Subject: Palletizing robot for our hire fleet

We rent complete palletizing cells to feed mills, cement works and bottlers, by the season. The work is hard: dust, double shifts, new operators every few months. We want our own four-axis palletizing robot arm, 300 a year.

It must carry 120 kg, gripper included, at a reach of 2,403 mm from the waist's axis to the gripper's, and keep the load level everywhere. Loads measure up to 800 x 600 mm. The tool flange must rise to 1,600 mm above the floor. The waist must turn at least 150 degrees each way and the gripper 270. Speeds are 145 degrees a second at the waist, 110 at the shoulder, 120 at the elbow and 300 at the gripper. Placing should repeat within 0.5 mm.

The arm's foot bolts down on our 800 mm square floor plates, and only its connections may stand out beyond them at floor level, at the rear. Our trucks and mezzanines allow 1,200 kg. Grippers fit ISO 9409-1-125-6-M10, and need 6 bar air and a 12-core signal lead. Our cabinet, which stands apart, holds the drives and the stop circuit and runs on 400 V three-phase. The arm must plug into it and meet IP54. It works inside our fence.

Two things cost us most today. Worn cables must be changeable with the robot still bolted down. And when a loaded arm overruns its waist limit at full speed, we want to replace a small part, not half the machine.

We can pay 20,000 euros for each arm, without the cabinet.

We expect a robot or machinery builder with its own machining, sheet metal, welding, painting and assembly, who buys from foundries, forges, gear cutters, moulders, electronics firms and the usual catalogue houses.

---

**What the load asks of the joints**

The gripper always hangs level, so its load only rises, falls and swings. The payload weighs 1,180 N. I take 2 g for lifting and braking, about 2,400 N at the flange. The waist sees no weight, only inertia: the payload alone is 120 x 2.403² = 693 kg m², and the whole loaded arm is estimated at 1,120.

**Keeping the elbow motor off the elbow**

The obvious layout puts a motor and reducer at each joint. A 5.5 kW servo and its reducer weigh about 77 kg. At the end of a 945 mm lower arm they add 77 x 9.81 x 0.945 = 710 N m to the shoulder, which would also carry the upper arm's moment: over 5,000 N m in all.

Instead, both arm drives sit on the turret, facing each other on one axis. One turns the lower arm. The other turns a 400 mm crank, whose push rod moves the upper arm's tail. The upper arm's moment then goes down the rod to its own drive. Holding 120 kg, the lower arm needs an estimated 2,870 N m at most and the crank 1,740.

A counterweight could take half of the 2,870. At 0.5 m behind the shoulder that is 1,435 / (9.81 x 0.5) = 290 kg, which takes a 1,000 kg robot past 1,200. The drives carry the load alone.

**Reach without flattening the linkage**

The links are 945 and 1,025 mm. Opened to 155 degrees they span 1,923 mm. With the shoulder 260 ahead of the waist and the gripper 220 ahead of the wrist, that makes 2,403. Opening them further would gain little and flatten the push rod's parallelogram: at 155 degrees its lever is 400 x sin 25° = 169 mm, at 170 only 69. The controller keeps the arms between 25 and 155 degrees, and cast pads stand just beyond.

With the lower arm upright and the upper arm level, the flange is 1,436 mm up. The upper arm therefore also rises 20 degrees, which lifts it to 1,787.

**A level gripper without a fifth motor**

A motor at the wrist pivot could hold the load level, but it adds a drive, a lead and weight at full reach. Two levelling rods and a bellcrank do it from the turret, and serve the price. The horn and the bellcrank's front arm reach 230 forward and 193 up, 300 mm in all. This direction leaves the upper rod a lever of 103 mm at both ends of the upper arm's travel, -20 and 120 degrees. There the payload at 2 g loads it with 2 x 1,177 x 0.22 / 0.103 = 5 kN.

**Four drives, two of them the same**

The three large motors are one type: 26 N m rated, 2.7 times that at peak. I count 80% efficiency.

- Lower arm and crank, 157:1: 26 x 157 x 0.8 = 3,260 N m rated, and 7,800 peak, the reducer's limit. The lower arm at 2 g needs 5,740. The 45 N m brake holds 45 x 157 = 7,065.
- Waist, 25 to 95 teeth and then 32:1, 121.6 in all: 2,500 rated, 6,800 peak. That gives the loaded arm about 6 rad/s².
- Gripper, 57:1 from 7.2 N m: 325 rated. An 800 x 600 load has 120 x (0.8² + 0.6²) / 12 = 10 kg m². Reaching 300 degrees a second in 0.25 s takes 210 N m.

Lower arm and crank each hang on their reducer's main bearings, by twelve M16 screws on a 200 mm circle. At 100 kN a screw and 0.15 friction they hold 18,000 N m.

**Iron low down, aluminium far out**

At 300 a year, hollow links suit sand casting. Welded plate would need jigs, stress relief and much hand work on every link, and permanent moulds of this size would not pay back. Sand asks for about 1.2 degrees of draft, 3 mm of stock on machined faces and rounded inside corners.

Base, turret, lower arm, crank and rods are ductile iron, which is cheap and takes threads well. The upper arm and wrist housing are A356. The upper arm's casting weighs about 40 kg. In iron it would weigh about 105, and the extra 65 kg would add 65 x 9.81 x 0.945 = 600 N m to the lower arm's drive. That makes 3,470, above its rating. The walls are mostly 13 mm in the lower arm, and 12 to 14 along most of the upper.

**Pivots without play**

Elbow, wrist and rod ends run on opposed taper roller bearings, set by shims or ground spacers, so that they start out without play. Their pins are quenched and tempered 42CrMo4. The crank pin is the hardest pressed of them: 7,800 / 0.169 = 46 kN, centred 27 mm out from the foot of its 35 mm seal seat, gives 290 MPa there. It is overhung, which keeps the crank one simple plate, but needs a 50 mm shank pressed into it. The steel yields at about 650 MPa in this size, but fatigue at the seat's foot, drawn without a fillet, is still to be worked out.

**A waist stop that folds**

A rigid stop would pass the overrun into castings. A steel pin, 30 mm across, hangs from the turret 283 mm from the axis and meets a block on the base 8 degrees past the range. The drive's peak torque puts 6,800 / 0.283 = 24 kN on it, 52 mm below its collar: 470 MPa, which it bears with a yield of about 750. In a loaded overrun it should fold at about 65 kN. A 40 degree fold absorbs 65 x 0.052 x 0.7 = 2.4 kJ. The brake is expected to take the rest of about 3.6 kJ.

The arms end on four polyurethane buffers, 70 mm across. Peak torque presses them with 7,800 / 0.192 = 41 kN, or 10.6 MPa.

**Cables that come out to the rear**

Leads looped outside the waist would snag in a crowded cell. The waist reducer is hollow, and nine leads and an air hose rise through a tube whose bushes have a 65 mm bore. Even a 28 mm motor plug passes beside the other nine, filling at most 42%. About 1.1 m of free lead takes the waist's 165 degrees.

In the drum, the sleeves are held only by a bracket on the connector box's gland plate. Bracket and clips are 203 mm wide and the duct is 256, so box, bracket and harness draw out together. The floor cover stays shut. The encoders lose their count in this job, so the axes must be mastered again with pins in their reamed holes.

**Building it**

The base stands on an open frame while the waist reducer is screwed up from below. Then come the floor cover, cable tube, crank and lower arm with their drives, push rod, upper arm, wrist, levelling rods and last the harness. Pivot bearings are greased at assembly, and the gear rooms have nipples and outlets.

**Check against the brief**

- Payload 120 kg: drive torque met, at rest and at 2 g. The upper arm's lugs are estimated at 110 MPa under peak torque, against a yield of 165; fatigue, above all from side loads, is to be worked out, then tested.
- Reach 2,403 mm: met. Flange height 1,600: met, 1,787.
- Load kept level: met, by the closed parallelograms.
- Waist 150 and gripper 270 degrees: met, 165 and 360.
- Speeds: within the motors' limits, at up to 3,140 of 3,200 rpm, and 2,850 of 3,000 for the gripper. Above 2,000 rpm torque falls, so loaded speeds and cycle times must be calculated from the torque curves and tested.
- Repeatability 0.5 mm: to be tested, once the reducers' lost motion and the waist gears' backlash are summed.
- Double shifts: not shown; the life of reducers and pivot bearings must be calculated from the duty cycle.
- Floor plate 800 mm: met, 710 across the foot, with the connector box behind. The plates' holes for its eight M20 bolts are to be agreed with the buyer. Higher up, the shoulder motors reach 585 mm to each side of the waist's axis.
- Mass 1,200 kg: met by estimate, about 1,000; to be weighed.
- Tool flange, 400 V, plugs to the cabinet, 6 bar air and 12-core lead: met, with six M10 on a 125 mm circle, 690 V power sockets, 10 bar fittings and a 12-pin socket.
- IP54: to be tested.
- Cable change while bolted down: met.
- Overrun costs only a small part: to be tested.
- 20,000 euros: not costed; quotes are needed before release. Repeated motors and shoulder drives, sand castings, no counterweight and no fifth drive serve it.

Weak spots: the wrist's sleeve is estimated to bend to 67 mm radius at the upper arm's 120 degree limit, six times its thickest lead. Leads for constant flexing usually ask for 7.5 or more, so it needs a wider bend or a lead rated for this one, and then a life test. The links have no guards and rely on the fence, whose gate must be in the stop circuit; the buyer has yet to confirm this.

design.py (build123d, millimetres) builds the pieces and their assembly, and ends with product, the parts list, where each made piece names the folder of its shop programs. Its other words: bodies: what moves as one, the first standing still; joins: how the copies of a body hold; joints: a tree, each at 0 in the pose drawn; loops: pins that close a linkage; couples: gears, screws, belts and cables; cables: drawn only; order: each copy with the way it comes from, and how far; show: about six seconds of the product at work; stands: false if it is held, hung or bolted down; mounted: what a wall, door or bench holds; yearly: how many are made in a year; spec: the ratings, loads, sizes and flows of such a product; drives: what moves each axis; tools: tool points with their payload; unit: two parts of one bought reducer or screw. Part 1 of 4:

FILE: design.py
"""Four-axis palletizing robot: 120 kg payload, 2403 mm reach, three parallelograms."""

import math
from collections import defaultdict
from functools import cache

from build123d import *


# ---- Axes. Places in the arm's plane are (x, z); the near side is -y.
SHOULDER = (260, 742.5)
LOWER_ARM, UPPER_ARM, CRANK = 945, 1025, 400
FLANGE_AHEAD, FLANGE_DROP = 220, 251.5
REAR_LEVER = (-260, 140)  # turret ear and the bellcrank's rear arm
FRONT_LEVER = (230, 193)  # the bellcrank's front arm and the wrist horn
BASE_TURN = -3
ELBOW = (SHOULDER[0], SHOULDER[1] + LOWER_ARM)
WRIST = (ELBOW[0] + UPPER_ARM, ELBOW[1])
EAR = (SHOULDER[0] + REAR_LEVER[0], SHOULDER[1] + REAR_LEVER[1])
WAIST_RANGE, LOWER_RANGE, UPPER_RANGE, FLANGE_RANGE = 165, (-40, 85), (-20, 120), 360

# ---- Foundry and shop
DRAFT, STOCK, LEAD = 1.2, 3, 0.5  # degrees; stock on machined faces; lead-in chamfer of seats
BLEND, SPOT = 2.5, 2.5  # fillet at the roots of cast bosses; depth of a spot face
CUTTER = 20  # the end mill that faces the castings
# Where a machined face runs out into the cast skin, the edge is broken 0.2 to 0.5 by hand before painting: the cast outline strays too far for a programmed chamfer.
# The laser-cut plates, which are too long for the tumbler, are brushed, and the mouths of drilled holes are deburred
PITCH = {3: 0.5, 4: 0.7, 5: 0.8, 6: 1, 8: 1.25, 10: 1.5, 12: 1.75, 16: 2, 20: 2.5}
CLEAR = {3: 3.4, 4: 4.5, 5: 5.5, 6: 6.6, 8: 9, 10: 11, 12: 13.5, 16: 17.5, 20: 22}
CBORE = {8: 15, 10: 18, 12: 20, 16: 26, 20: 33}
CSINK = {5: 11.2, 6: 13.44, 8: 17.92, 10: 22.4, 12: 26.88}  # ISO 10642 heads
G14 = (13.157, 1.337)  # ISO 228 G1/4
SLIP, TIGHT = 0.03, 0.02  # a slip fit's clearance, off the shaft; a bearing ring's interference
ALLOY_TIGHT = 0.04  # of steel in the aluminium castings, which grow more when warm
# The H7 pilots over 100 across, which the boring head cannot reach, are ground in the iron castings
FLOAT = 0.5  # where two faces could both land, the one that must not stands off so far
SHIM, SMALL_SHIM = 1, (50, 62)  # DIN 988 packs, picked at assembly to set the rods' bearings; at elbow and wrist the spacers are ground to suit

# ---- Base
FOOT, FOOT_CORNER, FOOT_H, PLATE_TOP, CORNER_TOP = 355, 70, 12, 40, 48
ANCHORS = [(sx * a, sy * b) for sx in (1, -1) for sy in (1, -1) for a, b in ((310, 238), (238, 310))]  # eight M20 floor bolts
DRUM_R, DRUM_TOP, NECK_R, NECK_TOP = 320, 180, 180, 245
DRUM_WALL, ARM_WALL, UPPER_WALL = 16, 13, 12  # walls of the base and the two arms
ROOF_UNDER = 156  # the drum's roof thickens from 26 at the stop pads to 30 at the neck, whose riser feeds them through it
NECK_UNDER, NECK_SEAT = 200, 240  # underside of the neck, and the floor of its recess
PAD_PITCH, PAD_TOP, PAD_IN, PAD_PCD = 15, 190, 258, 572
PAD_ANGLES = [s * PAD_PITCH * (k + 0.5) for s in (1, -1) for k in range(1, 180 // PAD_PITCH)]  # none at the front; the rear two are one seat, for the stop block
COVER_D, COVER_T, COVER_SEAT, COVER_PCD, COVER_SCREWS = 670, 3, 14, 644, 12  # the plate that shuts the drum, and on which the harness lies
# The drum's two sleeves lie in two clips each, on a bracket that the gland plate carries. Box, bracket and harness draw out to the rear as one, with the base bolted down
DRUM_SLEEVE, DRUM_CLIP, SPLAY_R, SPLAY = 32, (195, 45), 120, 45  # the first clip, from the gland plate; the second is so far round a bend that throws the sleeve to its own side
BRACKET_Z, BRACKET_T, BRACKET_W, BRACKET_H, BRACKET_BEND, BRACKET_CORNER = 76, 8, 48, 44, 10, 4  # its underside, and its foot, which stands up between the glands
BRACKET_STEM, BRACKET_ROOT, BRACKET_FORK, BRACKET_TIP = 45, 60, 120, 16  # where it widens and with what radius, where it forks, and the radius of its prongs
BRACKET_DOWEL, BRACKET_DOWEL_DEEP, BRACKET_PIN_Z, BRACKET_SCREW_Y = (6, 10), 6, 31, 14  # the foot sits on a dowel, which two blind holes shut in, between two screws
BASE_RIBS = (30, 60, 120, 240, 300, 330)
DUCT_X, DUCT_W, DUCT_H, DUCT_Z = -360, 320, 140, 116
BOX_DEEP, BOX_WALL, LID, GLAND_PLATE = 90, 8, 6, 10
GASKET, GASKET_GAP, STOP_WASHER_D = 2.5, 1.6, 16  # the lid's gasket of closed-cell EPDM, free and squeezed down to the washers that sit in its holes
PLATE_SCREWS = [(sx * 141, sy * 26) for sx in (1, -1) for sy in (1, -1)]  # hold gland plate and box to the base, from inside the box
BOX_EARTH, BOX_EARTH_Z = (84, -48), 58  # the boss for the box's earth stud
BOX_SCREWS = [(sx * 146, sy * 56) for sx in (1, -1) for sy in (1, -1)]
LID_SCREWS, MID_BOSS_R = BOX_SCREWS + [(0, y) for _, y in BOX_SCREWS[:2]], 12
DRAIN_ANGLE, DRAIN_R, DRAIN_Z, CARRIER_RING = 240, 94, 222, 200  # the waist's grease drain, and the O-ring between it and the screws
BLOCK_X, BLOCK_L, BLOCK_W, BLOCK_H, BLOCK_FOOT, BLOCK_CRADLE = -277, 78, 104, 63, 10, 34  # the stop pin lands in a cradle, 8 degrees past the waist's range
BLOCK_CORNER, BLOCK_LIP = 5, 4
BLOCK_DOWELS, BLOCK_DOWEL, BLOCK_DOWEL_DEEP = [(s * 17, 0) for s in (1, -1)], (12, 40), 18  # hardened; the folding pin shears them with 290 MPa
STOP_PIN_X, STOP_PIN_D, STOP_PIN_L, STOP_LUG, STOP_COLLAR = 283, 30, 110, 32, 20
# The pin is the stop's crush element. It bears the waist's peak torque (24 kN, 470 MPa), and folds under its collar at 65 kN. Of the 3.6 kJ of a loaded overrun at full
# speed and reach the brake takes 1.3 and the pin the rest, in a fold of 40 of its 55 degrees; its socket is then pressed with 280 MPa, and only the pin is replaced
STOP_SHANK, STOP_SEAT, STOP_LUG_W, STOP_GROOVE, STOP_GROOVE_Z = 38, 65, 42, (35, 6), 50
WAIST_DOWEL = (80, 60)  # radius and angle: it clocks the reducer, so that the drains meet
# Beside a pilot the dowel is a diamond pin: its two lands face along the circle, and take up 0.09 or more of error in the radius
WAIST_PIN, TOOL_PIN, TOOL_PIN_R, PIN_LAND = (12, 40), (10, 20), 45, 2
ZERO_X, ZERO_LUG_TOP, ZERO_2 = -262, 376, 204  # reamed holes for the mastering pins of axes 1 and 2
ZERO_3, ZERO_4 = (-150, -150), -60  # axis 3's from the shoulder, and the angle of axis 4's

# ---- Waist drive
CARRIER_PILOT, CARRIER_PCD, CARRIER_SCREWS = 300, 230, 12
CASE_PILOT, CASE_PCD, CASE_SCREWS, CASE_LUG_Z = 380, 412, 16, 272
TUBE_D, TUBE_BORE, TUBE_FOOT, TUBE_TOP, TUBE_PRESS = 80, 70, 206, 466, 0.05
MODULE, PINION_TEETH, WHEEL_TEETH, WHEEL_Z, WHEEL_W = 2.5, 25, 95, 385, 25
WHEEL_BORE, WHEEL_PCD, WHEEL_PILOT, BACKLASH = 88, 126, 108, 0.15
CENTRE_BEARING = (100, 125, 13)  # 61820-2RS
CENTRE_BEARING_Z = 415
WAIST_RATIO, SHOULDER_RATIO, WRIST_RATIO = 32, 157, 57
MOTOR_1_ANGLE, GEAR_CENTRES = 202, MODULE * (PINION_TEETH + WHEEL_TEETH) / 2
MOTOR_1 = (GEAR_CENTRES * math.cos(math.radians(MOTOR_1_ANGLE)), GEAR_CENTRES * math.sin(math.radians(MOTOR_1_ANGLE)))

# ---- Servo motors: frame, length, pilot, bolt circle, bolt, shaft, shaft length, key, thread in the shaft's end
BIG = dict(frame=186, length=300, pilot=114.3, pcd=200, bolt=12, shaft=35, out=79, key=10, end=12, flange=18, scoop=45)
SMALL = dict(frame=130, length=165, pilot=110, pcd=145, bolt=8, shaft=22, out=45, key=6, end=6, flange=12, scoop=30)

# ---- Turret
COLLAR_R, COLLAR_Z, COLLAR_TOP, PLATFORM_TOP, FLOOR_Z, FLOOR_TOP, SHELF_Z = 228, 325, 418, 441, 432, 462, 488
CHEEK_IN, CHEEK_OUT = 160, 220
LIFT_EYE, LIFT_HOLE, LEAD_WINDOW_X = (454, 892), 42, 300
RING_R, RING_PCD, RING_SCREWS = 190, 304, 16
REDUCER_FLANGE, REDUCER_BODY, REDUCER_PILOT, REDUCER_SEAT, REDUCER_TOP = 325, 284, 260, 40, 14
OUTPUT_Y, OUTPUT_PILOT, OUTPUT_PCD = 112, 140, 200
OUTPUT_ANGLES = [30 + 120 * k + a for k in range(3) for a in (-22.5, -7.5, 7.5, 22.5)]  # between the three crankshafts
OUTPUT_RINGS, HUB_WALL = (162, 220), 40  # O-rings inside and outside the output's screws, and the lower arm's wall that these go into
RING_T, DISC_R, DISC_T, MOTOR_PAD, GREASE_R, GREASE_Z = 15, 140, 42, 65, 116, 54
# The buffers of axes 2 and 3 stand on one post; the drives' peak torque presses them with 10.6 MPa, and squeezes them by a quarter (3 degrees)
POST_T, POST_Y, BUFFER_D, BUFFER_L, BUFFER_STUD, BUFFER_R, BUFFER_Y = 50, (-36, 112), 70, 45, 22, 192, (0, 76)
LOWER_OVERRUN, UPPER_OVERRUN = 2, 0.5  # degrees from the end of the range to the buffer
BUFFER_LUG_TIP, BUFFER_LUG_ROOT, BUFFER_LUG_FILLET = 26, 58, 25  # the lugs that meet them: thickness at tip and root, and the radius at the foot of the face
CLIP_HIGH, CLIP_STUD, BUNDLE_D, PAIR_D = 29, 12, 26, 23  # clips for the wrist's sleeved bundle, and for a motor's two leads
BUNDLE_CLIP, PAIR_CLIP, WAIST_CLIP = (92, -55, 464.2), (150, 122, 465.6), (5, -114, 465.5)  # on the turret's floor

# ---- Rod pivots: two taper roller bearings in an eye, on a pin; heights from the eye's inner face
# bore, outside, width, inner ring, outer ring, roller, rollers, raceway angle, roller lean, cone apex, apex to roller
T30206 = (30, 62, 17.25, 16, 14, 7.5, 16, 13.856, 11.927, -100.123, 111.295)
T30210 = (50, 90, 21.75, 20, 17, 9.4, 20, 15.996, 14.12, -127.99, 143.474)
T32012 = (60, 95, 23, 23, 17.5, 8.3, 26, 16, 14.48, -140.6, 156.6)
ROD_SEAL, WRIST_SEAL, ELBOW_SEAL, TUBE_SEAL = (35, 52, 7), (60, 80, 8), (70, 85, 8), (80, 100, 10)
ELBOW_ABUT, WRIST_ABUT, CAGE_ROOM = 66, 57, 4  # what bears on a cone's small face stays inside the cage
SEAL_ENTRY = (2, 5.5)  # DIN 3760 lead-in, 4 on the diameter at 20 degrees, where a track enters its seal against the lip
EYE_R, EYE_W, EYE_STEP, EYE_GAP, EYE_CORE = 45, 50, 9, 3, 45
PIN_SHANK, HOST_T, WASHER_T = 30, 48, 7
CRANK_SHANK, CRANK_SEAT, CRANK_PRESS = 50, 36, 0.045  # axis 3's peak torque, at 25 degrees between the arms, presses this seat with 230 MPa
PIN_SHOULDER = EYE_STEP + T30206[2] - T30206[3]
PIN_END = PIN_SHOULDER + 2 * T30206[3]
CAP_D, CAP_T, CAP_PCD = 86, 6, 73

# ---- The links' planes along y, and the widths across the arm's plane
LOWER_ROD_Y, UPPER_ROD_Y, PUSH_ROD_Y = -263, -163, 121
EAR_Y = LOWER_ROD_Y + EYE_W / 2 + EYE_GAP  # also the bellcrank's outer face
HORN_Y = UPPER_ROD_Y + EYE_W / 2 + EYE_GAP
FRONT_BOSS_Y = UPPER_ROD_Y - EYE_W / 2 - EYE_GAP
CRANK_Y = PUSH_ROD_Y - EYE_W / 2 - EYE_GAP
ROD_T, ROD_WEB, ROD_FLANGE_T, ROD_FLANGE_W, ROD_EAR, ROD_BEVEL = 36, 18, 20, 60, 25, 7
LOWER_ROD_BOW, LOWER_ROD_W, UPPER_ROD_W = -66, 48, 45

# ---- Lower arm: sections (z, rear x, front x, near y, far y)
HUB_R, HUB_FAR, HEAD_R, HEAD_Y = 150, 42, 74, 74  # the head is so narrow that the elbow's bore is bored through in one holding
HUB_OPENING, HUB_SLOT, SLOT_SWEEP = 172, (-OUTPUT_Y + HUB_WALL, -38), 72  # the harness comes in through a slot to the axis, whatever the arm's angle
HUB_PAD, SLOT_CORNER = 112, 15  # behind the rear buffer lug the hub's wall is filled in to a flat so far from the axis, and the slot's end is round
LOWER_ROWS = [(20, -140, 146, -106, 37), (110, -106, 152, -106, 37), (190, -84, 154, -106, 37), (250, -69, 153, -106, 37), (320, -61, 149, -106, 40),
              (490, -57, 137, -106, 70), (660, -59, 118, -100, 78), (810, -64, 97, -78, 74), (LOWER_ARM, -68, 71, -68, 68)]
LOWER_WINDOW = ((40, 457, 44), (30, 643, 34))
CLAMP_X, CLAMP_Z, CLAMP_REACH = 26, 565, 36

# ---- Upper arm: sections (x, bottom, shoulder, top, half width, half width at the top)
LUG_IN, LUG_OUT, LUG_R, NOSE_R, NOSE_Y = 85, 135, 75, 62, 74
ELBOW_CORE = 52  # the elbow's bore as cast
SEAL_Y, BEARING_Y = 93, 105  # floors of the seal and bearing seats at elbow and wrist
UPPER_ROWS = [(-84, 62, 100, 214, 130, 66), (0, 62, 100, 237, 130, 66), (60, 64, 100, 244, 130, 66), (130, 72, 106, 237, 124, 66), (200, 72, 122, 219, 102, 66),
              (270, 58, 140, 198, 83, 66), (340, 46, 142, 183, 75, 67), (450, 29, 128, 168, 73, 67), (690, -9, 90, 129, 72, 67), (UPPER_ARM, -55, 28, 61, 72, 67)]
# Its hollow: (x, floor, shoulder, roof, half width, half width at the roof). Over the fork's gap the floor stays as two deep chords, which carry the lugs on into the closed box
HOLLOW_ROWS = [(-60, 118, 144, 206, 88, 52), (0, 118, 146, 221, 89, 52), (60, 118, 146, 228, 89, 52), (130, 116, 146, 221, 86, 52), (200, 101, 140, 204, 76, 53),
               (270, 77, 138, 184, 66, 55), (340, 59, 139, 171, 61, 57), *((x, z0 + UPPER_WALL, zs - 3, z1 - UPPER_WALL, w - UPPER_WALL - 2, top - UPPER_WALL + 2) for x, z0, zs, z1, w, top in UPPER_ROWS[-3:])]
# The lugs' roots then see 14 MPa for 1 kN m of axis 3 (25 holding 120 kg, 110 at the drive's peak; the alloy yields at 165), and 17 for 1 kN sideways at the tool
GAP_TOP, GAP_FRONT, GAP_CORNER, GAP_BLEND = 130, 172, 70, 12  # the fork's gap
SLING_HOLE, SLING_D = (100, 76), 28
NOSE_GAP, NOSE_SEAT, NOSE_OPEN = 30, 24, (120, 50)  # the nose is a fork too, with a stub in each cheek, so that the harness crosses the wrist pivot on its axis; floor and roof end so far behind it
UPPER_WINDOWS = (((277, 145, 26), (393, 124, 26)), ((760, 56, 26), (862, 38, 26)))
TAIL_R, TAIL_NEAR, TAIL_SLOT, TAIL_FAR = 58, 56, (91, 157), 187
TAIL_SEAT, TAIL_HEAD, TAIL_HEAD_T, TAIL_HEAD_PCD = 40, 68, 7, 54  # the pin is pressed in, and its head screwed to the far cheek
ELBOW_CAP_D, ELBOW_CAP_T, ELBOW_CAP_PCD, ELBOW_CAP_SCREWS = 140, 8, 126, 6
SPIGOT = 6.25  # the elbow caps' pilot
ARM_CLIPS, ARM_CLIP_SLOPE = ((420, 45.9), (805, -13.1)), 8.5  # on the floor of the hollow, one beside each window
BELL_MID, BELL_T, BELL_HUB_Y, BELL_SPACER = -213, 34, -143, 25
BELL_NECK_Y, BELL_NECK_R = -186, 57  # the hub is slim where the upper rod passes, which clears it up to 124.5 degrees of axis 3

# ---- Wrist, heights from its pivot
WRIST_HALF, WRIST_BOSS_R, BOWL_R, BOWL_FLOOR, BOWL_UNDER, BOWL_RIM = 132, 66, 112, -120, -148, -40
WRIST_CAP_D, WRIST_CAP_PCD, WRIST_CAP_SCREWS = 122, 108, 8
ADAPTOR_D, ADAPTOR_T, ADAPTOR_PILOT, ADAPTOR_TOP, ADAPTOR_PCD, ADAPTOR_SCREWS = 232, 14, 200, -100, 216, 16
R4_FLANGE, R4_FLANGE_T, R4_BODY, R4_PILOT, R4_PCD, R4_SCREWS, R4_FACE, R4_SPIGOT = 198, 24, 168, 160, 183, 16, -208, 60  # the wrist's reducer
TOOL_D, TOOL_PCD, TOOL_RECESS = 160, 125, 80  # ISO 9409-1-125-6-M10
AIR_X, NOSE_X, OUTLET_Z, HORN_IN = FLANGE_AHEAD + 124, FLANGE_AHEAD + 138, BOWL_RIM - 36, LUG_IN + 1
DOME_H, DOME_PORT = 36, 22  # the dome cap, and its grease plug, off the middle
REAR_SLOPE, WRIST_CLIP = 38, (76, -95)  # the rear wall; the sleeve's clip stands square to it, on a lug in the bowl
HAND_HOLE = (42, 128)  # in the rear wall, under a rim as deep as the wall is thick

UP, DOWN, NEAR, FAR, FRONT, REAR = (0, 0, 1), (0, 0, -1), (0, -1, 0), (0, 1, 0), (1, 0, 0), (-1, 0, 0)
FLIP = Rot(180, 0, 0)


# ======================================================================== places and outlines
def at(x, y, z, normal=UP):
    """A place on a face; its z points out of the metal."""
    return Plane((x, y, z), x_dir=(0, 1, 0) if normal[0] else (1, 0, 0), z_dir=normal).location


def up(z):
    return Pos(0, 0, z)


def ring(place, pcd, count, start=0):
    """Places on a bolt circle: so many evenly spaced, or at the angles listed."""
    angles = count if isinstance(count, (list, tuple)) else [start + 360 * k / count for k in range(count)]
    return [place * Rot(0, 0, a) * Pos(pcd / 2, 0, 0) for a in angles]


def eye(x, y, r):
    """In an outline: a circle that the outline wraps."""
    return (x, y, r, "eye")


def outline(points):
    """A face of lines and arcs, anticlockwise through corners (x, y, radius) and round eyes."""
    count = len(points)
    centres = [Vector(p[0], p[1]) for p in points]
    wraps = [p[2] if len(p) == 4 else 0 for p in points]
    lines = []
    for i in range(count):
        j = (i + 1) % count
        span = centres[j] - centres[i]
        u, a = span.normalized(), (wraps[i] - wraps[j]) / span.length
        out = u * a + Vector(u.Y, -u.X) * math.sqrt(1 - a * a)
        lines.append([centres[i] + out * wraps[i], centres[j] + out * wraps[j]])
    ways = [(b - a).normalized() for a, b in lines]
    edges = []
    for i, p in enumerate(points):
        if len(p) == 3:
            back = p[2] * math.tan(math.radians(ways[i - 1].get_angle(ways[i])) / 2)
            lines[i - 1][1], lines[i][0] = centres[i] - ways[i - 1] * back, centres[i] + ways[i] * back
    for i, p in enumerate(points):
        if len(p) > 2:
            edges.append(Edge.make_tangent_arc(lines[i - 1][1], ways[i - 1], lines[i][0]))
        edges.append(Edge.make_line(*lines[i]))
    return Face(Wire(edges))


def disc(x, y, r):
    return Face(Wire.make_circle(r, Plane((x, y, 0))))


def oblong(x0, y0, x1, y1, r):
    return outline([(x0, y0, r), (x1, y0, r), (x1, y1, r), (x0, y1, r)])


def drawn(face, height, edge=0, draft=DRAFT):
    """The face drawn out of its own plane with draft, its far edge rounded."""
    with BuildPart() as p:
        extrude(face, amount=abs(height), dir=(0, 0, 1), taper=draft)
        if edge:
            fillet(p.faces().sort_by(Axis.Z)[-1].edges(), edge)
    return p.part if height > 0 else p.part.mirror(Plane.XY)


def side(face, y0, y1, edge=0, draft=DRAFT):
    """An (x, z) outline drawn from y0, where it is largest, to y1."""
    return Plane.XZ.offset(-y0).location * drawn(face, y0 - y1, edge, draft)


def slab(face, near, far, edge=0, parting=0, draft=DRAFT):
    """An (x, z) outline drawn both ways from the parting."""
    return side(face, parting, near, edge, draft) + side(face, parting, far, edge, draft)


def cored(x, z, d, near, far, parting=0):
    """A cast hole that narrows to d at the parting."""
    return [side(disc(x, z, d / 2 + abs(y - parting) * math.tan(math.radians(2))), y, parting, 0, 2) for y in (near - 1, far + 1)]


def inside_corners(part):
    """The sharp concave edges of a casting, which the pattern maker fillets."""
    normals = defaultdict(list)
    for face in part.faces():
        for edge in face.edges():
            normals[edge].append(face.normal_at(edge @ 0.5))
    return [edge for edge, (a, *b) in normals.items() if b and a.get_angle(b[0]) > 25 and part.is_inside(edge @ 0.5 + (a - b[0]).normalized() * 0.3)]


def blend(part, where):
    """Fillets those inside corners whose middles lie where asked."""
    fillet([edge for edge in inside_corners(part.solid()) if where(*(edge @ 0.5))], BLEND)


def round_mouths(part, r):
    """Rounds the mouths of the windows and pockets in a link's two sides."""
    fillet([edge for face in part.faces().filter_by(Plane.XZ) for wire in face.inner_wires() for edge in wire.edges()], r)


def turned(profile):
    """A solid of revolution about z, from (r, z) corners with or without a radius."""
    return Solid.revolve(Plane.XZ.location * outline(profile), 360, Axis.Z)


def eased(rows, count):
    """Evenly spaced sections on curves that pass through the rows and never overshoot them."""
    rates = [[(v - u) / (b[0] - a[0]) for u, v in zip(a, b)] for a, b in zip(rows, rows[1:])]
    slopes = [rates[0], *([2 * p * q / (p + q) if p * q > 0 else 0 for p, q in zip(a, b)] for a, b in zip(rates, rates[1:])), rates[-1]]
    for i in range(count):
        s = rows[0][0] + (rows[-1][0] - rows[0][0]) * i / (count - 1)
        k = max(j for j in range(len(rows) - 1) if rows[j][0] <= s)
        h = rows[k + 1][0] - rows[k][0]
        t = (s - rows[k][0]) / h
        yield [(1 + 2 * t) * (1 - t) ** 2 * a + t * (1 - t) ** 2 * h * p + t * t * (3 - 2 * t) * b + t * t * (t - 1) * h * q
               for a, b, p, q in zip(rows[k], rows[k + 1], slopes[k], slopes[k + 1])]


# ======================================================================== machined features
CUTS = []  # each face, seat and hole as it is drawn; the programs take their sizes from here


def cut(kind, places, tool, **sizes):
    places = places if isinstance(places, list) else [places]
    CUTS.append(dict(kind=kind, places=places, **sizes))
    add([place * tool for place in places], mode=Mode.SUBTRACT)


def point(d):
    return d / 2 / math.tan(math.radians(59))


def faced(places, size, inner=0, lift=STOCK + 1):
    """A flat face, round (with an island of diameter inner) or (length, width), cleared lift high."""
    if isinstance(size, tuple):
        tool = Solid.extrude(oblong(-size[0] / 2, -size[1] / 2, size[0] / 2, size[1] / 2, CUTTER / 2), (0, 0, lift))
    else:
        tool = turned([(inner / 2, 0), (size / 2, 0), (size / 2, lift), (inner / 2, lift)])
    cut("face", places, tool, size=size, inner=inner, lift=lift)


def seat(places, d, depth, top=0, cored=0, fit=True, through=False):
    """A bore from top to depth under the face; one that fits has a lead-in, and is bored to H7 as far as the boring head opens."""
    mouth = [(d / 2, -top - LEAD), (d / 2 + LEAD, -top)] if fit else [(d / 2, -top)]
    cut("seat", places, turned([(0, -depth), (d / 2, -depth), *mouth, (0, -top)]), d=d, depth=depth, top=top, cored=cored, fit=fit, through=through)


def flanked(places, start, end, depth):
    """One pass of the end mill's flank from start to end, depth deep."""
    tool = up(-depth) * Solid.extrude(outline([eye(*start, CUTTER / 2), eye(*end, CUTTER / 2)]), (0, 0, depth))
    cut("flank", places, tool, start=start, end=end, depth=depth)


def drilled(places, d, depth, cbore=None, csink=0, blind=False, ream=False, jig=False):
    """A plain hole, with a counterbore (diameter, depth) or a 90 degree countersink."""
    mouth = [(d / 2, -cbore[1]), (cbore[0] / 2, -cbore[1]), (cbore[0] / 2, 0)] if cbore else [(d / 2, (d - csink) / 2), (csink / 2, 0)] if csink else [(d / 2, 0)]
    pilot = round(d - 0.2, 1)
    floor = [(0, -depth - 0.5 - point(pilot)), (pilot / 2, -depth - 0.5), (pilot / 2, -depth)] if ream and blind else [(0, -depth - point(d) * blind)]
    cut("hole", places, turned([*floor, (d / 2, -depth), *mouth, (0, 0)]), d=d, depth=depth, cbore=cbore, csink=csink, blind=blind, ream=ream, jig=jig)


def tapped(places, m, depth, pitch=None, through=False, pilot=None, jig=False):
    """A thread; a blind one is drilled three pitches deeper, or as deep as pilot."""
    pitch = pitch or PITCH[m]
    core = round((m - pitch) * 20) / 20 if m - pitch < 13 else round((m - pitch) * 4) / 4
    deep = depth if through else pilot or depth + 3 * pitch
    floor = [(0, -depth)] if through else [(0, -deep - point(core)), (core / 2, -deep), (core / 2, -depth)]
    cut("thread", places, turned([*floor, (m / 2, -depth), (m / 2, 0), (0, 0)]), m=m, pitch=pitch, core=core, depth=depth, deep=deep, through=through, jig=jig)


def rod_eye(face):
    """The bearing housing of a rod, from its cap's face."""
    faced(face, 2 * EYE_R + 25)
    faced(face * up(-EYE_W) * FLIP, 2 * EYE_R + 25)
    seat(face, T30206[1], EYE_W - EYE_STEP, cored=EYE_CORE)
    seat(face, ROD_SEAL[1], EYE_W, top=EYE_W - EYE_STEP, cored=EYE_CORE, through=True)
    tapped(ring(face, CAP_PCD, 4, 45), 5, 12)


def pin_seat(face, d, thread=HOST_T - PIN_SHANK + 2, through=True):
    """Where a rod's pin stands: a blind seat with an M10 thread behind it."""
    faced(face, d)
    seat(face, T30206[0], PIN_SHANK + 0.5)
    tapped(face * up(-PIN_SHANK - 0.5), 10, thread, through=through)


# ======================================================================== base
BOX_FACE = at(DUCT_X, 0, DUCT_Z, REAR)
DRAIN = Rot(0, 0, DRAIN_ANGLE) * at(NECK_R + 4, 0, DRAIN_Z, FRONT)
COVER_FACE = at(0, 0, COVER_SEAT, DOWN)
WAIST_DOWEL_AT = Rot(0, 0, WAIST_DOWEL[1]) * Pos(WAIST_DOWEL[0], 0, NECK_SEAT)


@cache
def base_skin():
    f, c = FOOT, FOOT - FOOT_CORNER
    plate = [(f, -c), (f, c), (c, f), (-c, f), (-f, c), (-f, -c), (-c, -f), (c, -f)]
    corner = outline([(f, 205, 5), (f, c, 12), (c, f, 12), (205, f, 5), (160, 270, 5), (270, 160, 5)])
    foot = outline([(f, 225, 3), (f, c, 12), (c, f, 12), (225, f, 3), (200, 282, 8), (282, 200, 8)])
    parting = up(FOOT_H)
    rib = Plane.XZ.location * outline([(300, 30), (396, 30), (380, 135, 20), (312, 177), (300, 177)])
    rib = Solid.extrude(Pos(0, 20, 0) * rib, (0, -40, 0)) & up(30) * drawn(oblong(280, -10, 420, 10, 2), 160)
    rib = rib.fillet(4, [e for e in rib.edges() if e.center().X > 315 and e.center().Z > 40 and abs(e.center().Y) > 5])
    with BuildPart() as p:
        add(turned([(0, FOOT_H), (DRUM_R + 1, FOOT_H), (DRUM_R - 4, DRUM_TOP, 3), (NECK_R + 1.5, DRUM_TOP + 6, 14), (NECK_R, NECK_TOP + STOCK), (0, NECK_TOP + STOCK)]))
        add([Rot(0, 0, a) * rib for a in BASE_RIBS])
        fillet([e for e in inside_corners(p.solid()) if e.center().Z > PLATE_TOP], 2 * BLEND)
        add(turned([(0, FOOT_H), (DRUM_R + 12, FOOT_H), (DRUM_R + 11, PLATE_TOP - 0.5), (DRUM_R + 0.5, PLATE_TOP + 0.5, 9), (DRUM_R - 1, PLATE_TOP + 14), (0, PLATE_TOP + 14)]))  # the drum's blend into the plate
        add(parting * drawn(outline([(*q, 12) for q in plate]), PLATE_TOP - FOOT_H, 0, 2))
        for turn in (0, 90, 180, 270):
            add(parting * Rot(0, 0, turn) * drawn(corner, CORNER_TOP - FOOT_H, BLEND, 2))
            add(parting * Rot(0, 0, turn) * drawn(foot, -FOOT_H - STOCK, 0, 2))
        add([Pos(x, y, CORNER_TOP) * drawn(disc(0, 0, 22), 16 + STOCK, 0, 3) for x, y in ANCHORS])
        fillet([e for e in p.edges().filter_by(GeomType.CIRCLE) if e.is_closed and abs(e.center().Z - CORNER_TOP) < 0.1], 2 * BLEND)
        pad_high = PAD_TOP + STOCK - DRUM_TOP + 8
        pad = up(DRUM_TOP - 8) * drawn(outline([(PAD_IN, -24, 4), (DRUM_R + 4, -32), (DRUM_R + 4, 32), (PAD_IN, 24, 4)]), pad_high, 0, 3)
        pad &= turned([(0, DRUM_TOP - 10), (DRUM_R - 4.2, DRUM_TOP - 10), (DRUM_R - 5, DRUM_TOP + 16), (0, DRUM_TOP + 16)])  # out to the drum's side
        add([Rot(0, 0, a) * pad for a in PAD_ANGLES if abs(a) < 180 - PAD_PITCH])
        x, y = BLOCK_L / 2 + BLOCK_LIP, BLOCK_W / 2 + BLOCK_LIP
        add(Pos(BLOCK_X, 0, DRUM_TOP - 8) * drawn(oblong(-x, -y, x, y, BLOCK_CORNER + BLOCK_LIP), pad_high, 0, 3))
        boss = Solid.extrude(outline([eye(0, 0, 13), (-15, DRUM_TOP - DRAIN_Z), (15, DRUM_TOP - DRAIN_Z)]), (0, 0, -12))
        add(DRAIN * boss)
        add(parting * drawn(oblong(DUCT_X - 5.8, -DUCT_W / 2 - 3, -250, DUCT_W / 2 + 3, 8), DUCT_Z + DUCT_H / 2 - FOOT_H, 3))
        inside = DRUM_R - DRUM_WALL
        roof = [(inside - 5, DRUM_TOP - 18, 12), (PAD_IN, ROOF_UNDER, 60), (158, ROOF_UNDER, 10)]
        add(turned([(0, -5), (inside + 1, -5), *roof, (150, NECK_UNDER - STOCK, 6), (36, NECK_UNDER - STOCK), (34, NECK_TOP + 5), (0, NECK_TOP + 5)]), mode=Mode.SUBTRACT)
    return p.part


def base_duct():
    """The way from the connector box into the drum, by which the harness goes in and comes out on its bracket."""
    return at(-225, 0, DUCT_Z - 4, REAR) * Solid.extrude(oblong(-128, -44, 128, 44, 16), (0, 0, 185))


def make_base():
    with BuildPart() as p:
        add(base_skin())
        add(base_duct(), mode=Mode.SUBTRACT)
        faced([Rot(0, 0, a) * at(278, 278, 0, DOWN) for a in (0, 90, 180, 270)], (170, 170))
        under, top = at(0, 0, NECK_UNDER, DOWN), at(0, 0, NECK_TOP)
        faced(under, CARRIER_PCD + 40, CARRIER_PCD - 40)
        faced(top, 2 * NECK_R + 20, 56, lift=7)
        seat(top, CARRIER_PILOT, NECK_TOP - NECK_SEAT, cored=66)
        seat(top, TUBE_D, NECK_TOP - TUBE_FOOT, top=NECK_TOP - NECK_SEAT, cored=66)
        seat(top, TUBE_D - 4, NECK_TOP - NECK_UNDER + STOCK, top=NECK_TOP - TUBE_FOOT, cored=66, fit=False, through=True)
        drilled(WAIST_DOWEL_AT, WAIST_PIN[0], WAIST_PIN[1] / 2, blind=True, ream=True)
        drilled(ring(up(NECK_SEAT), CARRIER_PCD, CARRIER_SCREWS, 15), CLEAR[16], NECK_SEAT - NECK_UNDER)
        faced(up(PAD_TOP), 2 * DRUM_R + 4, 2 * PAD_IN - 10)
        faced(Pos(BLOCK_X, 0, PAD_TOP), (BLOCK_L + 16, BLOCK_W + 16))
        tapped(ring(up(PAD_TOP), PAD_PCD, PAD_ANGLES), 12, 18, pilot=21, jig=True)
        drilled([Pos(BLOCK_X + x, y, PAD_TOP) for x, y in BLOCK_DOWELS], BLOCK_DOWEL[0], BLOCK_DOWEL_DEEP, blind=True, ream=True, jig=True)
        faced(COVER_FACE, COVER_D + 4, 2 * (DRUM_R - DRUM_WALL) - 10)
        tapped(ring(COVER_FACE, COVER_PCD, COVER_SCREWS, 180 / COVER_SCREWS), 6, 15, jig=True)
        anchors = [Pos(x, y, CORNER_TOP + 16) for x, y in ANCHORS]
        faced(anchors, 46)
        drilled(anchors, CLEAR[20], CORNER_TOP + 16, jig=True)
        drilled([Pos(s * 272, s * 272, CORNER_TOP) for s in (1, -1)], 12, CORNER_TOP, ream=True, jig=True)  # floor dowels
        faced(BOX_FACE * Pos(0, 17, 0), (DUCT_W + 30, DUCT_H + 60), lift=7)
        tapped([BOX_FACE * Pos(x, y) for x, y in PLATE_SCREWS], 8, 17)
        drilled(ring(up(NECK_SEAT), 2 * DRAIN_R, [DRAIN_ANGLE]), 8, NECK_SEAT - DRAIN_Z + 3, blind=True)
        tapped(DRAIN, 10, 11, pitch=1, pilot=NECK_R - DRAIN_R + 3, jig=True)
    return p.part


def make_floor_cover():
    with BuildPart() as p:
        with BuildSketch():
            Circle(COVER_D / 2)
            with PolarLocations(COVER_PCD / 2, COVER_SCREWS, 180 / COVER_SCREWS):
                Circle(CLEAR[6] / 2, mode=Mode.SUBTRACT)
        extrude(amount=COVER_T)
    return p.part


@cache
def box_skin():
    w, h, half = DUCT_W / 2, DUCT_H / 2, BOX_DEEP / 2 + STOCK
    with BuildPart() as p:
        add([up(BOX_DEEP / 2) * drawn(oblong(-w - 1, -h - 1, w + 1, h + 1, 8), s * half) for s in (1, -1)])
        add([up(BOX_DEEP / 2 + s * half) * drawn(outline(box_opening()), -s * half) for s in (1, -1)], mode=Mode.SUBTRACT)
        boss = outline([eye(*BOX_EARTH, 9), (BOX_EARTH[0] - 7, -h + 3), (BOX_EARTH[0] + 7, -h + 3)])
        add([up(BOX_DEEP / 2) * drawn(boss, high, 0, 2) for high in (BOX_EARTH_Z + 2 - BOX_DEEP / 2, -9)])
    return p.part


def box_opening():
    """The corners of the box's inside, with a boss for each screw."""
    w, h, boss = DUCT_W / 2 - BOX_WALL + 1, DUCT_H / 2 - BOX_WALL + 1, 20
    mid = LID_SCREWS[-2][1] - MID_BOSS_R
    quarter = [(w, h - boss, 6), (w - boss, h - boss, 8), (w - boss, h, 6), (MID_BOSS_R, h, 6), (MID_BOSS_R, mid, 8)]
    return [(sx * x, sy * y, r) for sx, sy in ((1, 1), (-1, 1), (-1, -1), (1, -1)) for x, y, r in quarter[::sx * sy]]


def make_connector_box():
    with BuildPart() as p:
        add(box_skin())
        faced([FLIP, up(BOX_DEEP)], (DUCT_W + 20, DUCT_H + 20))
        faced(Pos(*BOX_EARTH, BOX_EARTH_Z), 24)
        tapped([FLIP * Pos(x, y) for x, y in BOX_SCREWS] + [Pos(x, y, BOX_DEEP) for x, y in LID_SCREWS], 8, 20)
        tapped(Pos(*BOX_EARTH, BOX_EARTH_Z), 5, 9, jig=True)
    return p.part


# ======================================================================== turret
SHELF = at(*MOTOR_1, SHELF_Z)
CHEEKS = [at(SHOULDER[0], -CHEEK_OUT, SHOULDER[1], NEAR), at(SHOULDER[0], CHEEK_OUT, SHOULDER[1], FAR) * Rot(0, 0, 180)]
WAIST_NIPPLE = at(-70, 100, PLATFORM_TOP - 3)
POST_Z = SHOULDER[1] - BUFFER_R
BUFFERS = [at(SHOULDER[0] + way[0] * POST_T / 2, y, POST_Z, way) for y in BUFFER_Y for way in (FRONT, REAR)]
STOP_SCREW = at(STOP_PIN_X + STOP_LUG, 0, COLLAR_Z + STOP_GROOVE_Z, FRONT)
WAIST_CLIP_AT = Pos(*WAIST_CLIP) * Rot(0, 0, -113)
PAIR_CLIPS = {s: Pos(PAIR_CLIP[0], s * PAIR_CLIP[1], PAIR_CLIP[2]) for s in (1, -1)}


def stop_lug():
    """The boss round the stop pin's socket."""
    return slab(oblong(STOP_PIN_X - STOP_LUG, COLLAR_Z - 5.4, STOP_PIN_X + STOP_LUG, COLLAR_Z + STOP_SEAT + 12, 6), -STOP_LUG_W, STOP_LUG_W, 4)


@cache
def turret_skin():
    low, face = COLLAR_Z - 5.8, CHEEK_OUT - STOCK
    front = [(-10, FLOOR_Z, 11), (355, FLOOR_Z, 11), (356, 462, 40), eye(*LIFT_EYE, 50)]
    half = BIG["frame"] / 2 + 2
    with BuildPart() as p:
        collar = up(low - 5) * Solid.make_cylinder(COLLAR_R, 140)
        add(collar & slab(outline([(-250, low), (250, low), (250, COLLAR_TOP + 2), (-250, COLLAR_TOP + 2)]), -240, 240, draft=1.05))
        fillet([e for e in p.edges().filter_by(GeomType.ELLIPSE) if abs(e.center().Z - COLLAR_TOP) < 5], 2 * BLEND)
        add(collar & slab(outline([(-4, 395), (250, 395), (250, 450), (-4, 450)]), 6 - face, face - 6, draft=1.05))  # carries the cheeks
        add(up(400) * Solid.make_cylinder(205, 50) & slab(oblong(-220, 390, 20, PLATFORM_TOP + 2, 12), -165, 165, 5))
        add(up(390) * Solid.make_cylinder(COLLAR_R - 3, 100) & slab(oblong(MOTOR_1[0] - 68, 400, MOTOR_1[0] + 63, 482, 12), MOTOR_1[1] - 68, MOTOR_1[1] + 66, 6))  # the motor's pedestal
        add(slab(oblong(MOTOR_1[0] - half - 2, 461, MOTOR_1[0] + half - 1, SHELF_Z + 5.5, 4), MOTOR_1[1] - half, MOTOR_1[1] + half))
        add([slab(oblong(-82, 425, 30, FLOOR_TOP - 2, 8), -70, 70, 5), slab(oblong(-90, 440, -49, 472, 3), -68, 34)])
        add(side(outline([*front, (20, 942, 30), eye(*EAR, 50), (-10, 740, 500)]), 0, -face, 5))
        add(side(outline([*front, (300, 944, 50), eye(*SHOULDER, 205), (-10, 560, 150)]), 0, face, 5))
        add(slab(disc(*SHOULDER, RING_R + 6), -CHEEK_OUT - STOCK, CHEEK_OUT + STOCK))
        add(side(disc(*EAR, 46), 0, EAR_Y - STOCK))
        add(slab(outline([(160, low + 0.8, 8), (266, low + 0.8, 10), (316, 445, 8), (160, 445, 8)]), -110, 110, 4))
        add(stop_lug())
        add(slab(oblong(-286, 331, -210, ZERO_LUG_TOP, 8), -22, 22, 7))  # zero mark lug
        blend(p.part, lambda x, y, z: (abs(y) <= STOP_LUG_W and abs(x) > 220 and COLLAR_Z - 5 < z < COLLAR_TOP - 10) or (abs(y) > CHEEK_IN and z > 540))  # lugs, rings and ear
    return p.part


@cache
def turret_cores():
    """The gap between the cheeks, the gear room, and the pockets under the nose."""
    post = [(POST_T / 2 + 30, 440), (POST_T / 2 + 30, 462), (POST_T / 2, 495, 20), (POST_T / 2, POST_Z + BUFFER_D / 2 - 3, 4)]
    with BuildPart() as gap:
        add(slab(outline([(560, FLOOR_TOP + 1, 14), (560, 1000, 14), (-110, 1000, 14), (-110, 520, 14), (-38, 520, 14), (-38, FLOOR_TOP + 1, 14)]), -CHEEK_IN, CHEEK_IN, 8))
        add(slab(outline([(SHOULDER[0] + s * x, *rest) for s in (1, -1) for x, *rest in post[::s]]), *POST_Y, draft=0), mode=Mode.SUBTRACT)
        add(slab(disc(*SHOULDER, REDUCER_BODY / 2 - STOCK), -CHEEK_OUT - 50, CHEEK_OUT + 50))
        add(slab(outline([eye(LEAD_WINDOW_X - 3, 489, 16), eye(LEAD_WINDOW_X + 3, 522, 21)]), -CHEEK_OUT - 30, CHEEK_OUT + 30, draft=0))  # the motor leads' windows
        add(slab(disc(*LIFT_EYE, LIFT_HOLE / 2), -CHEEK_OUT - 30, CHEEK_OUT + 30, draft=0))
    with BuildPart() as room:
        add(turned([(0, 270), (CASE_PILOT / 2 - STOCK, 270), (CASE_PILOT / 2 - STOCK - 2, 398, 10), (140, 400, 6), (132, CENTRE_BEARING_Z - 1, 5), (38, CENTRE_BEARING_Z - 1), (37, FLOOR_TOP + 1), (0, FLOOR_TOP + 1)]))
        add(Pos(*MOTOR_1, 368) * turned([(0, 0), (54, 0, 8), (52, SHELF_Z - 368 + 26), (0, SHELF_Z - 368 + 26)]))
    with BuildPart() as pockets:
        add([at(400, y, 388, REAR) * drawn(oblong(-33, -43, 33, 43, 12), 178, 5) for y in (-62, 62)])
        add(stop_lug(), mode=Mode.SUBTRACT)
    return gap.part, room.part, pockets.part


def make_turret():
    with BuildPart() as p:
        add(turret_skin())
        add(turret_cores(), mode=Mode.SUBTRACT)
        under = at(0, 0, COLLAR_Z, DOWN)
        faced(under, 2 * COLLAR_R + 10, CASE_PILOT - 20, lift=7)
        faced(at(255, 0, COLLAR_Z, DOWN), (210, 240), lift=7)
        seat(under, CASE_PILOT, 21, cored=CASE_PILOT - 10)
        bearing_top = CENTRE_BEARING_Z + CENTRE_BEARING[2] - COLLAR_Z
        seat(under, CENTRE_BEARING[1], bearing_top + FLOAT, top=CENTRE_BEARING_Z - 1 - COLLAR_Z, cored=72)  # H7: the outer ring, whose load stands still, slides in
        seat(under, 116, bearing_top + 2, top=bearing_top + FLOAT, cored=72, fit=False)
        seat(under, TUBE_SEAL[1], bearing_top + 2 + TUBE_SEAL[2], top=bearing_top + 2, cored=72)
        tapped(ring(under, CASE_PCD, CASE_SCREWS, 180 / CASE_SCREWS), 10, 20)
        seat(at(STOP_PIN_X, 0, COLLAR_Z, DOWN), STOP_SHANK, STOP_SEAT)
        tapped(STOP_SCREW, 5, STOP_LUG - STOP_SHANK / 2 + 1, through=True, jig=True)
        seat(under, TUBE_D + 4, FLOOR_TOP + 4 - COLLAR_Z, top=bearing_top + 2 + TUBE_SEAL[2], cored=72, fit=False, through=True)
        faced(SHELF * Rot(0, 0, -90), (BIG["frame"] + 16, BIG["frame"] + 16), lift=7)
        seat(SHELF, BIG["pilot"], 8, cored=102)
        tapped(ring(SHELF, BIG["pcd"], 4, 45), BIG["bolt"], 31)
        for cheek in CHEEKS:
            faced(cheek, 2 * RING_R + 10, REDUCER_FLANGE - 10)
            seat(cheek, REDUCER_FLANGE + 2, REDUCER_SEAT, top=-STOCK, cored=REDUCER_BODY - 18, fit=False)
            seat(cheek, REDUCER_BODY, CHEEK_OUT - CHEEK_IN, top=REDUCER_SEAT, cored=REDUCER_BODY - 18, through=True)
            tapped(ring(cheek * up(-REDUCER_SEAT), RING_PCD, RING_SCREWS, 180 / RING_SCREWS), 12, CHEEK_OUT - CHEEK_IN - REDUCER_SEAT, through=True)
        pin_seat(at(EAR[0], EAR_Y, EAR[1], NEAR), 100, 20, through=False)
        faced(WAIST_NIPPLE, 22, lift=7)
        tapped(WAIST_NIPPLE, 10, 8, pitch=1, pilot=28, jig=True)
        tapped(BUFFERS[::2], 10, POST_T, through=True, jig=True)
        drilled(at(ZERO_X, 0, ZERO_LUG_TOP), 10, ZERO_LUG_TOP - 331, ream=True, jig=True)
        drilled(at(SHOULDER[0], -CHEEK_IN - 16, LIFT_EYE[1] + 50), 10, 20, blind=True, ream=True, jig=True)  # takes the gauge whose other pin enters the lower arm
        drilled(at(SHOULDER[0] + ZERO_3[0], CHEEK_OUT - STOCK, SHOULDER[1] + ZERO_3[1], FAR), 10, CHEEK_OUT - STOCK - CHEEK_IN, ream=True, jig=True)
        tapped([Pos(*BUNDLE_CLIP), WAIST_CLIP_AT, *PAIR_CLIPS.values()], 8, CLIP_STUD + 3, jig=True)
    return p.part

@cache
def motor_flange_skin():
    half = BIG["frame"] / 2 + 3
    with BuildPart() as p:
        add(turned([(REDUCER_PILOT / 2 - STOCK, -REDUCER_TOP - STOCK), (REDUCER_FLANGE / 2 + 2, -REDUCER_TOP - STOCK), (REDUCER_FLANGE / 2 + 3, -STOCK), (RING_R + 0.5, -STOCK), (RING_R, RING_T, 3),
                    (DISC_R + 1, RING_T, 1), (DISC_R, DISC_T, 5), (0, DISC_T), (0, 24), (122, 24, 8), (124, -1), (REDUCER_PILOT / 2 - STOCK - 0.5, -1)]))
        add(up(DISC_T - 1) * drawn(oblong(-half, -half, half, half, 12), MOTOR_PAD + STOCK - DISC_T + 1, 0, 2))
        add(up(DISC_T - 1) * drawn(oblong(-15, -GREASE_R - 15, 15, GREASE_R + 15, 14), GREASE_Z + STOCK - DISC_T + 1, 0, 2))
        add(up(DISC_T - 1) * drawn(disc(half + 1, 62, 9), GREASE_Z - DISC_T + 5, 0, 2))  # a nub on the pad's side
        add(turned([(0, 20), (54, 20), (52, MOTOR_PAD + STOCK), (0, MOTOR_PAD + STOCK)]), mode=Mode.SUBTRACT)
        fillet(inside_corners(p.solid()), BLEND)
    return p.part


def make_motor_flange():
    with BuildPart() as p:
        add(motor_flange_skin())
        inner = up(-REDUCER_TOP) * FLIP
        faced(inner, REDUCER_FLANGE + 20, REDUCER_PILOT - 20)
        faced(up(FLOAT) * FLIP, 2 * RING_R + 16, REDUCER_FLANGE, lift=REDUCER_TOP + FLOAT + 1)  # clear of the cheek, so that the screws clamp the reducer
        seat(inner, REDUCER_PILOT, REDUCER_TOP + 2, cored=246)
        seat(inner, BIG["pilot"], REDUCER_TOP + MOTOR_PAD, top=REDUCER_TOP + 24, cored=102, through=True)
        faced(up(MOTOR_PAD), (BIG["frame"] + 20, BIG["frame"] + 20))
        tapped(ring(up(MOTOR_PAD), BIG["pcd"], 4, 45), BIG["bolt"], 26)
        drilled(ring(up(RING_T), RING_PCD, RING_SCREWS, 180 / RING_SCREWS), CLEAR[12], RING_T + REDUCER_TOP, cbore=(CBORE[12], 13))
        ports = ring(up(GREASE_Z), 2 * GREASE_R, 2, 90)
        faced(ports, 24)
        tapped(ports, 10, 11, pitch=1, pilot=GREASE_Z - 20)
    return p.part


# ======================================================================== lower arm and crank
def lower_section(z, x0, x1, y0, y1, r):
    lean = math.tan(math.radians(DRAFT + 0.3))
    return up(z) * outline([(x0, 0), (x0 - y0 * lean, y0, r), (x1 + y0 * lean, y0, r), (x1, 0), (x1 - y1 * lean, y1, r), (x0 + y1 * lean, y1, r)]).outer_wire()


def buffer_lugs(ends, overrun):
    """The two lugs on a hub that meet the buffers just past the ends of its range. Face and back both run out into the hub."""
    x, tip, root = POST_T / 2 + BUFFER_L, -BUFFER_R - 26, -100
    corners = [(x - 45, root, 5), (x, root - 40, BUFFER_LUG_FILLET), (x, tip, 5), (x + BUFFER_LUG_TIP, tip, 10), (x + BUFFER_LUG_ROOT, root, 60), (x + 40, -10, 5)]
    return [Rot(0, 0, end + s * overrun) * outline([(s * u, *rest) for u, *rest in corners[::s]]) for end, s in zip(ends, (-1, 1))]


def hub_slot(near, far, reach=195, wider=0):
    """A sector of the lower arm's hub, centred opposite the arm."""
    a = math.radians(SLOT_SWEEP + wider)
    return slab(disc(0, 0, reach) & outline([(0, 0), (-400 * math.sin(a), -400 * math.cos(a)), (0, -400), (400 * math.sin(a), -400 * math.cos(a))]) - disc(0, 0, 100), near, far, parting=(near + far) / 2 if far < 0 else 0, draft=0 if far < 0 else DRAFT)


@cache
def lower_arm_skin():
    with BuildPart() as p:
        add(Solid.make_loft([lower_section(*row, 12) for row in eased(LOWER_ROWS, 21)]))
        add(slab(disc(0, 0, HUB_R + 4), -OUTPUT_Y + 4, HUB_FAR - 3, 6))
        add(slab(disc(0, 0, 130), -OUTPUT_Y - STOCK, HUB_FAR + STOCK))
        add(slab(disc(0, LOWER_ARM, HEAD_R + 1), -HEAD_Y + 1, HEAD_Y - 1, 2))
        add(slab(disc(0, LOWER_ARM, 50), -HEAD_Y - STOCK, HEAD_Y + STOCK))
        add(side(outline([eye(0, ZERO_2, 31), (-40, HUB_R - 10, 6), (40, HUB_R - 10, 6)]), -90, -OUTPUT_Y + 1, 3, 10))  # zero mark
        add([slab(lug, HUB_SLOT[1] + 5, BUFFER_D / 2 + 2, 2) for lug in buffer_lugs(LOWER_RANGE, LOWER_OVERRUN)])
        add(slab(outline([(-98, 743, 3), (-54, 743, 3), (-54, 817, 3), (-102.6, 817, 3)]), -20, TAIL_SLOT[0] - 4, 2))  # the tail's near cheek lands flat on this pad, at 157 degrees between the arms
        add(slab(outline([(112, 611, 3), (143, 611, 3), (141, 681, 3), (108, 681, 3)]), -30, 30, 2))  # the pad that the upper arm meets, under 25 degrees
        add(slab(oblong(128, 503, 153, 551, 3), -25, 25, 2))
        blend(p.part, lambda x, y, z: 740 < z < 820)  # the rear pad
    return p.part


def lower_window():
    return outline([eye(*c) for c in LOWER_WINDOW])


@cache
def lower_arm_core():
    w = ARM_WALL
    rows = [(z, x0 + w, x1 - w, y0 + w, y1 - w) for z, x0, x1, y0, y1 in eased(LOWER_ROWS, 21)]
    with BuildPart() as slot:
        add(hub_slot(*HUB_SLOT))
        fillet(slot.edges().filter_by(GeomType.LINE).filter_by(Plane.XZ).group_by(Axis.X)[0], SLOT_CORNER)
    with BuildPart() as p:
        add(Solid.make_loft([lower_section(*row, 8) for row in rows[2:-2]]))
        add(slab(disc(0, 0, HUB_R - 11), -OUTPUT_Y + HUB_WALL, 12, 8))
        add(slab(oblong(-HUB_R, -HUB_R, -HUB_PAD, HUB_R, 5), -OUTPUT_Y, HUB_FAR, draft=0), mode=Mode.SUBTRACT)  # pad behind the rear buffer lug
        add(side(disc(0, 0, HUB_OPENING / 2), 0, HUB_FAR + 45))
        add(side(lower_window(), -60, -150, draft=0))
        add(side(lower_window(), 30, 125, draft=0))
        add(slot.part)
        add(slab(outline([(25, 790, 8), (150, 790, 8), (150, LOWER_ARM + 115, 8), (-15, LOWER_ARM + 115, 8), (-15, LOWER_ARM), (25, LOWER_ARM - 60)]), -30, 30, 6)
            - slab(disc(0, LOWER_ARM, 46), -40, 40, draft=0))  # and leaves round the elbow shaft
        add(slab(disc(0, LOWER_ARM, ELBOW_CORE / 2), -HEAD_Y - 35, HEAD_Y + 35, draft=0))
        add(Pos(CLAMP_X + CLAMP_REACH - 10, 0, CLAMP_Z - 15) * Solid.make_box(80, 16, 30), mode=Mode.SUBTRACT)  # ledge for the harness clamp
    return p.part


def make_lower_arm():
    with BuildPart() as p:
        add(lower_arm_skin())
        add(lower_arm_core(), mode=Mode.SUBTRACT)
        near, far = at(0, -OUTPUT_Y, 0, NEAR), at(0, HUB_FAR, 0, FAR)
        faced([near], 270)
        seat(near, OUTPUT_PILOT, 7)
        tapped(ring(near, OUTPUT_PCD, OUTPUT_ANGLES), 16, 26, pilot=29.5)
        faced(far, 270, 160)
        faced([at(0, -HEAD_Y, LOWER_ARM, NEAR), at(0, HEAD_Y, LOWER_ARM, FAR)], 110)
        seat(at(0, -HEAD_Y, LOWER_ARM, NEAR), T32012[0], HEAD_Y, cored=ELBOW_CORE, through=True)
        seat(at(0, HEAD_Y, LOWER_ARM, FAR), T32012[0], HEAD_Y, cored=ELBOW_CORE, through=True)
        drilled(at(0, -OUTPUT_Y + 1, ZERO_2, NEAR), 10, 10, blind=True, ream=True)
        tapped(at(CLAMP_X + CLAMP_REACH, 0, CLAMP_Z, NEAR), 6, 16, through=True, jig=True)
    return p.part


CRANK_MID = CRANK_Y - HOST_T / 2


@cache
def crank_skin():
    near, far = CRANK_Y - HOST_T + 3, CRANK_Y - 3
    pocket = outline([eye(-322, -10, 32), (-150, -72, 14), (-150, 36, 14)])
    with BuildPart() as p:
        add(slab(outline([eye(0, 0, 128), (-135, 62, 60), eye(-CRANK, 0, 56), (-325, -84, 90)]), near, far, 5, CRANK_MID))
        add(side(disc(0, 0, 119), CRANK_MID, OUTPUT_Y + STOCK))
        add(slab(disc(-CRANK, 0, 46), CRANK_Y - HOST_T - STOCK, CRANK_Y + STOCK, 0, CRANK_MID))
        add([side(pocket, near - 1, CRANK_MID - 8, 4, 4), side(pocket, far + 1, CRANK_MID + 8, 4, 4)], mode=Mode.SUBTRACT)
        add(cored(0, 0, 118, 10, OUTPUT_Y + STOCK, CRANK_MID), mode=Mode.SUBTRACT)
        fillet(inside_corners(p.solid()), BLEND)
        add([slab(lug, near - 1, OUTPUT_Y - 4, 2, CRANK_MID) for lug in buffer_lugs(UPPER_RANGE, UPPER_OVERRUN)])
    return p.part


def make_crank():
    with BuildPart() as p:
        add(crank_skin())
        far = at(0, OUTPUT_Y, 0, FAR) * Rot(0, 0, 180)
        faced(far, 260, 105)
        seat(far, OUTPUT_PILOT, 7, cored=114)
        tapped(ring(far, OUTPUT_PCD, OUTPUT_ANGLES), 16, 30)
        boss, back = at(-CRANK, CRANK_Y, 0, FAR), at(-CRANK, CRANK_Y - HOST_T, 0, NEAR)
        faced([boss, back], 100)
        seat(boss, CRANK_SHANK, CRANK_SEAT + FLOAT)
        drilled(back, CLEAR[12], HOST_T - CRANK_SEAT - FLOAT, csink=CSINK[12], jig=True)
        drilled(at(ZERO_3[0], OUTPUT_Y - 4, ZERO_3[1], FAR), 10, 14, blind=True, ream=True)
    return p.part


# ======================================================================== upper arm
ARM_CLIPS_AT = [Pos(x, 0, z) * Rot(0, ARM_CLIP_SLOPE, 0) for x, z in ARM_CLIPS]


def upper_section(x, z0, zs, z1, w, top, r):
    lean = math.tan(math.radians(DRAFT + 0.3))
    half = [(w, z0 + w * lean, r), (w, zs, 25), (top, z1 - top * lean, r + 2)]
    return Plane.YZ.offset(x).location * outline([(0, z0), *half, (0, z1), *[(-y, z, q) for y, z, q in half[::-1]]]).outer_wire()


@cache
def upper_arm_skin():
    lug = outline([eye(0, 0, LUG_R + 3), (127, 65, 85), (208, 75, 4), (208, 101, 4), (-86, 101, 4), (-86, 45, 20)])
    plan = outline([(-100, -LUG_OUT), (116, -LUG_OUT, 40), (212, -82), (212, 82), (116, LUG_OUT, 40), (-100, LUG_OUT)])  # the lugs run out into the narrowing arm
    with BuildPart() as p:
        add(Solid.make_loft([upper_section(*row, 10) for row in eased(UPPER_ROWS, 25)]))
        add(slab(lug, -LUG_OUT + 3, LUG_OUT - 3, 3) & up(-100) * Solid.extrude(plan, (0, 0, 220)))
        add(slab(disc(0, 0, LUG_R - 1), -LUG_OUT - STOCK, LUG_OUT + STOCK))
        add(slab(disc(UPPER_ARM, 0, NOSE_R + 1), -NOSE_Y + 1, NOSE_Y - 1, 2))
        add(slab(disc(UPPER_ARM, 0, 44), -NOSE_Y - STOCK, NOSE_Y + STOCK))
        add(slab(outline([(289, 33, 2), (364, 3, 2), (371, 48, 2), (292, 60, 2)]), -28, 28, 1.5))  # meets the lower arm's pad
        add(upper_tail())
    return p.part


@cache
def upper_tail():
    """The forked tail, on the far side, in line with the push rod."""
    near = outline([eye(-CRANK, 0, TAIL_R), (-221, 25, 3), (-213, 15, 3), (-135, 54, 40), (-50, 108, 5), (-50, 216, 5), (-130, 198, 80)])
    web = outline([(-326, 44, 10), (-216, -19, 8), (-150, -13, 150), (-80, -44, 4), (-80, 194, 4), (-318, 86, 10)])
    far = outline([eye(-CRANK, 0, TAIL_R), (-215, -21, 60), (-150, -15, 150), (-92, -38, 10), (-92, 188, 10)])
    heel = outline([(-90, -38, 2), (-52, -55, 2), (-52, 90, 2), (-90, 90, 2)])
    root = outline([(-112, TAIL_NEAR + 1), (-83, TAIL_NEAR + 1), (-83, TAIL_NEAR - 28), (-86, TAIL_NEAR - 2, 24)][::-1])
    with BuildPart() as p:
        add(side(near, TAIL_SLOT[0], TAIL_NEAR, 4))
        add(side(web, TAIL_SLOT[0] - 1, TAIL_SLOT[1] + 1))
        add(side(far, TAIL_SLOT[1], TAIL_FAR, 4))
        add(side(heel, TAIL_SLOT[0], LUG_OUT - 7))  # the web runs on into the far lug
        add(up(92) * Solid.extrude(root, (0, 0, 104)))  # blend into the hump's rear wall
        add(side(disc(-CRANK, 0, 34), TAIL_NEAR + 5, TAIL_NEAR - 1 - STOCK))
        add(side(disc(-CRANK, 0, 34), TAIL_FAR - 5, TAIL_FAR + 1 + STOCK))
        add(side(outline([(-292, 62, 8), (-200, 42, 20), (-112, 78, 10), (-112, 158, 10)]), TAIL_FAR + 1, TAIL_SLOT[0] - 12, 5, 2), mode=Mode.SUBTRACT)
        add(side(outline([(-314, 53, 8), (-218, -4, 8), (-210, 34, 8), (-109, 75, 11), (-109, 163, 11)]), TAIL_FAR + 1, TAIL_SLOT[0] + 12, 2, 2), mode=Mode.SUBTRACT)
        add(side(outline([(-210, -5, 6), (-150, 2, 100), (-98, -20, 10), (-98, 63, 12)]), TAIL_SLOT[0] - 2, TAIL_SLOT[0] + 28, 4, 2), mode=Mode.SUBTRACT)
    return p.part
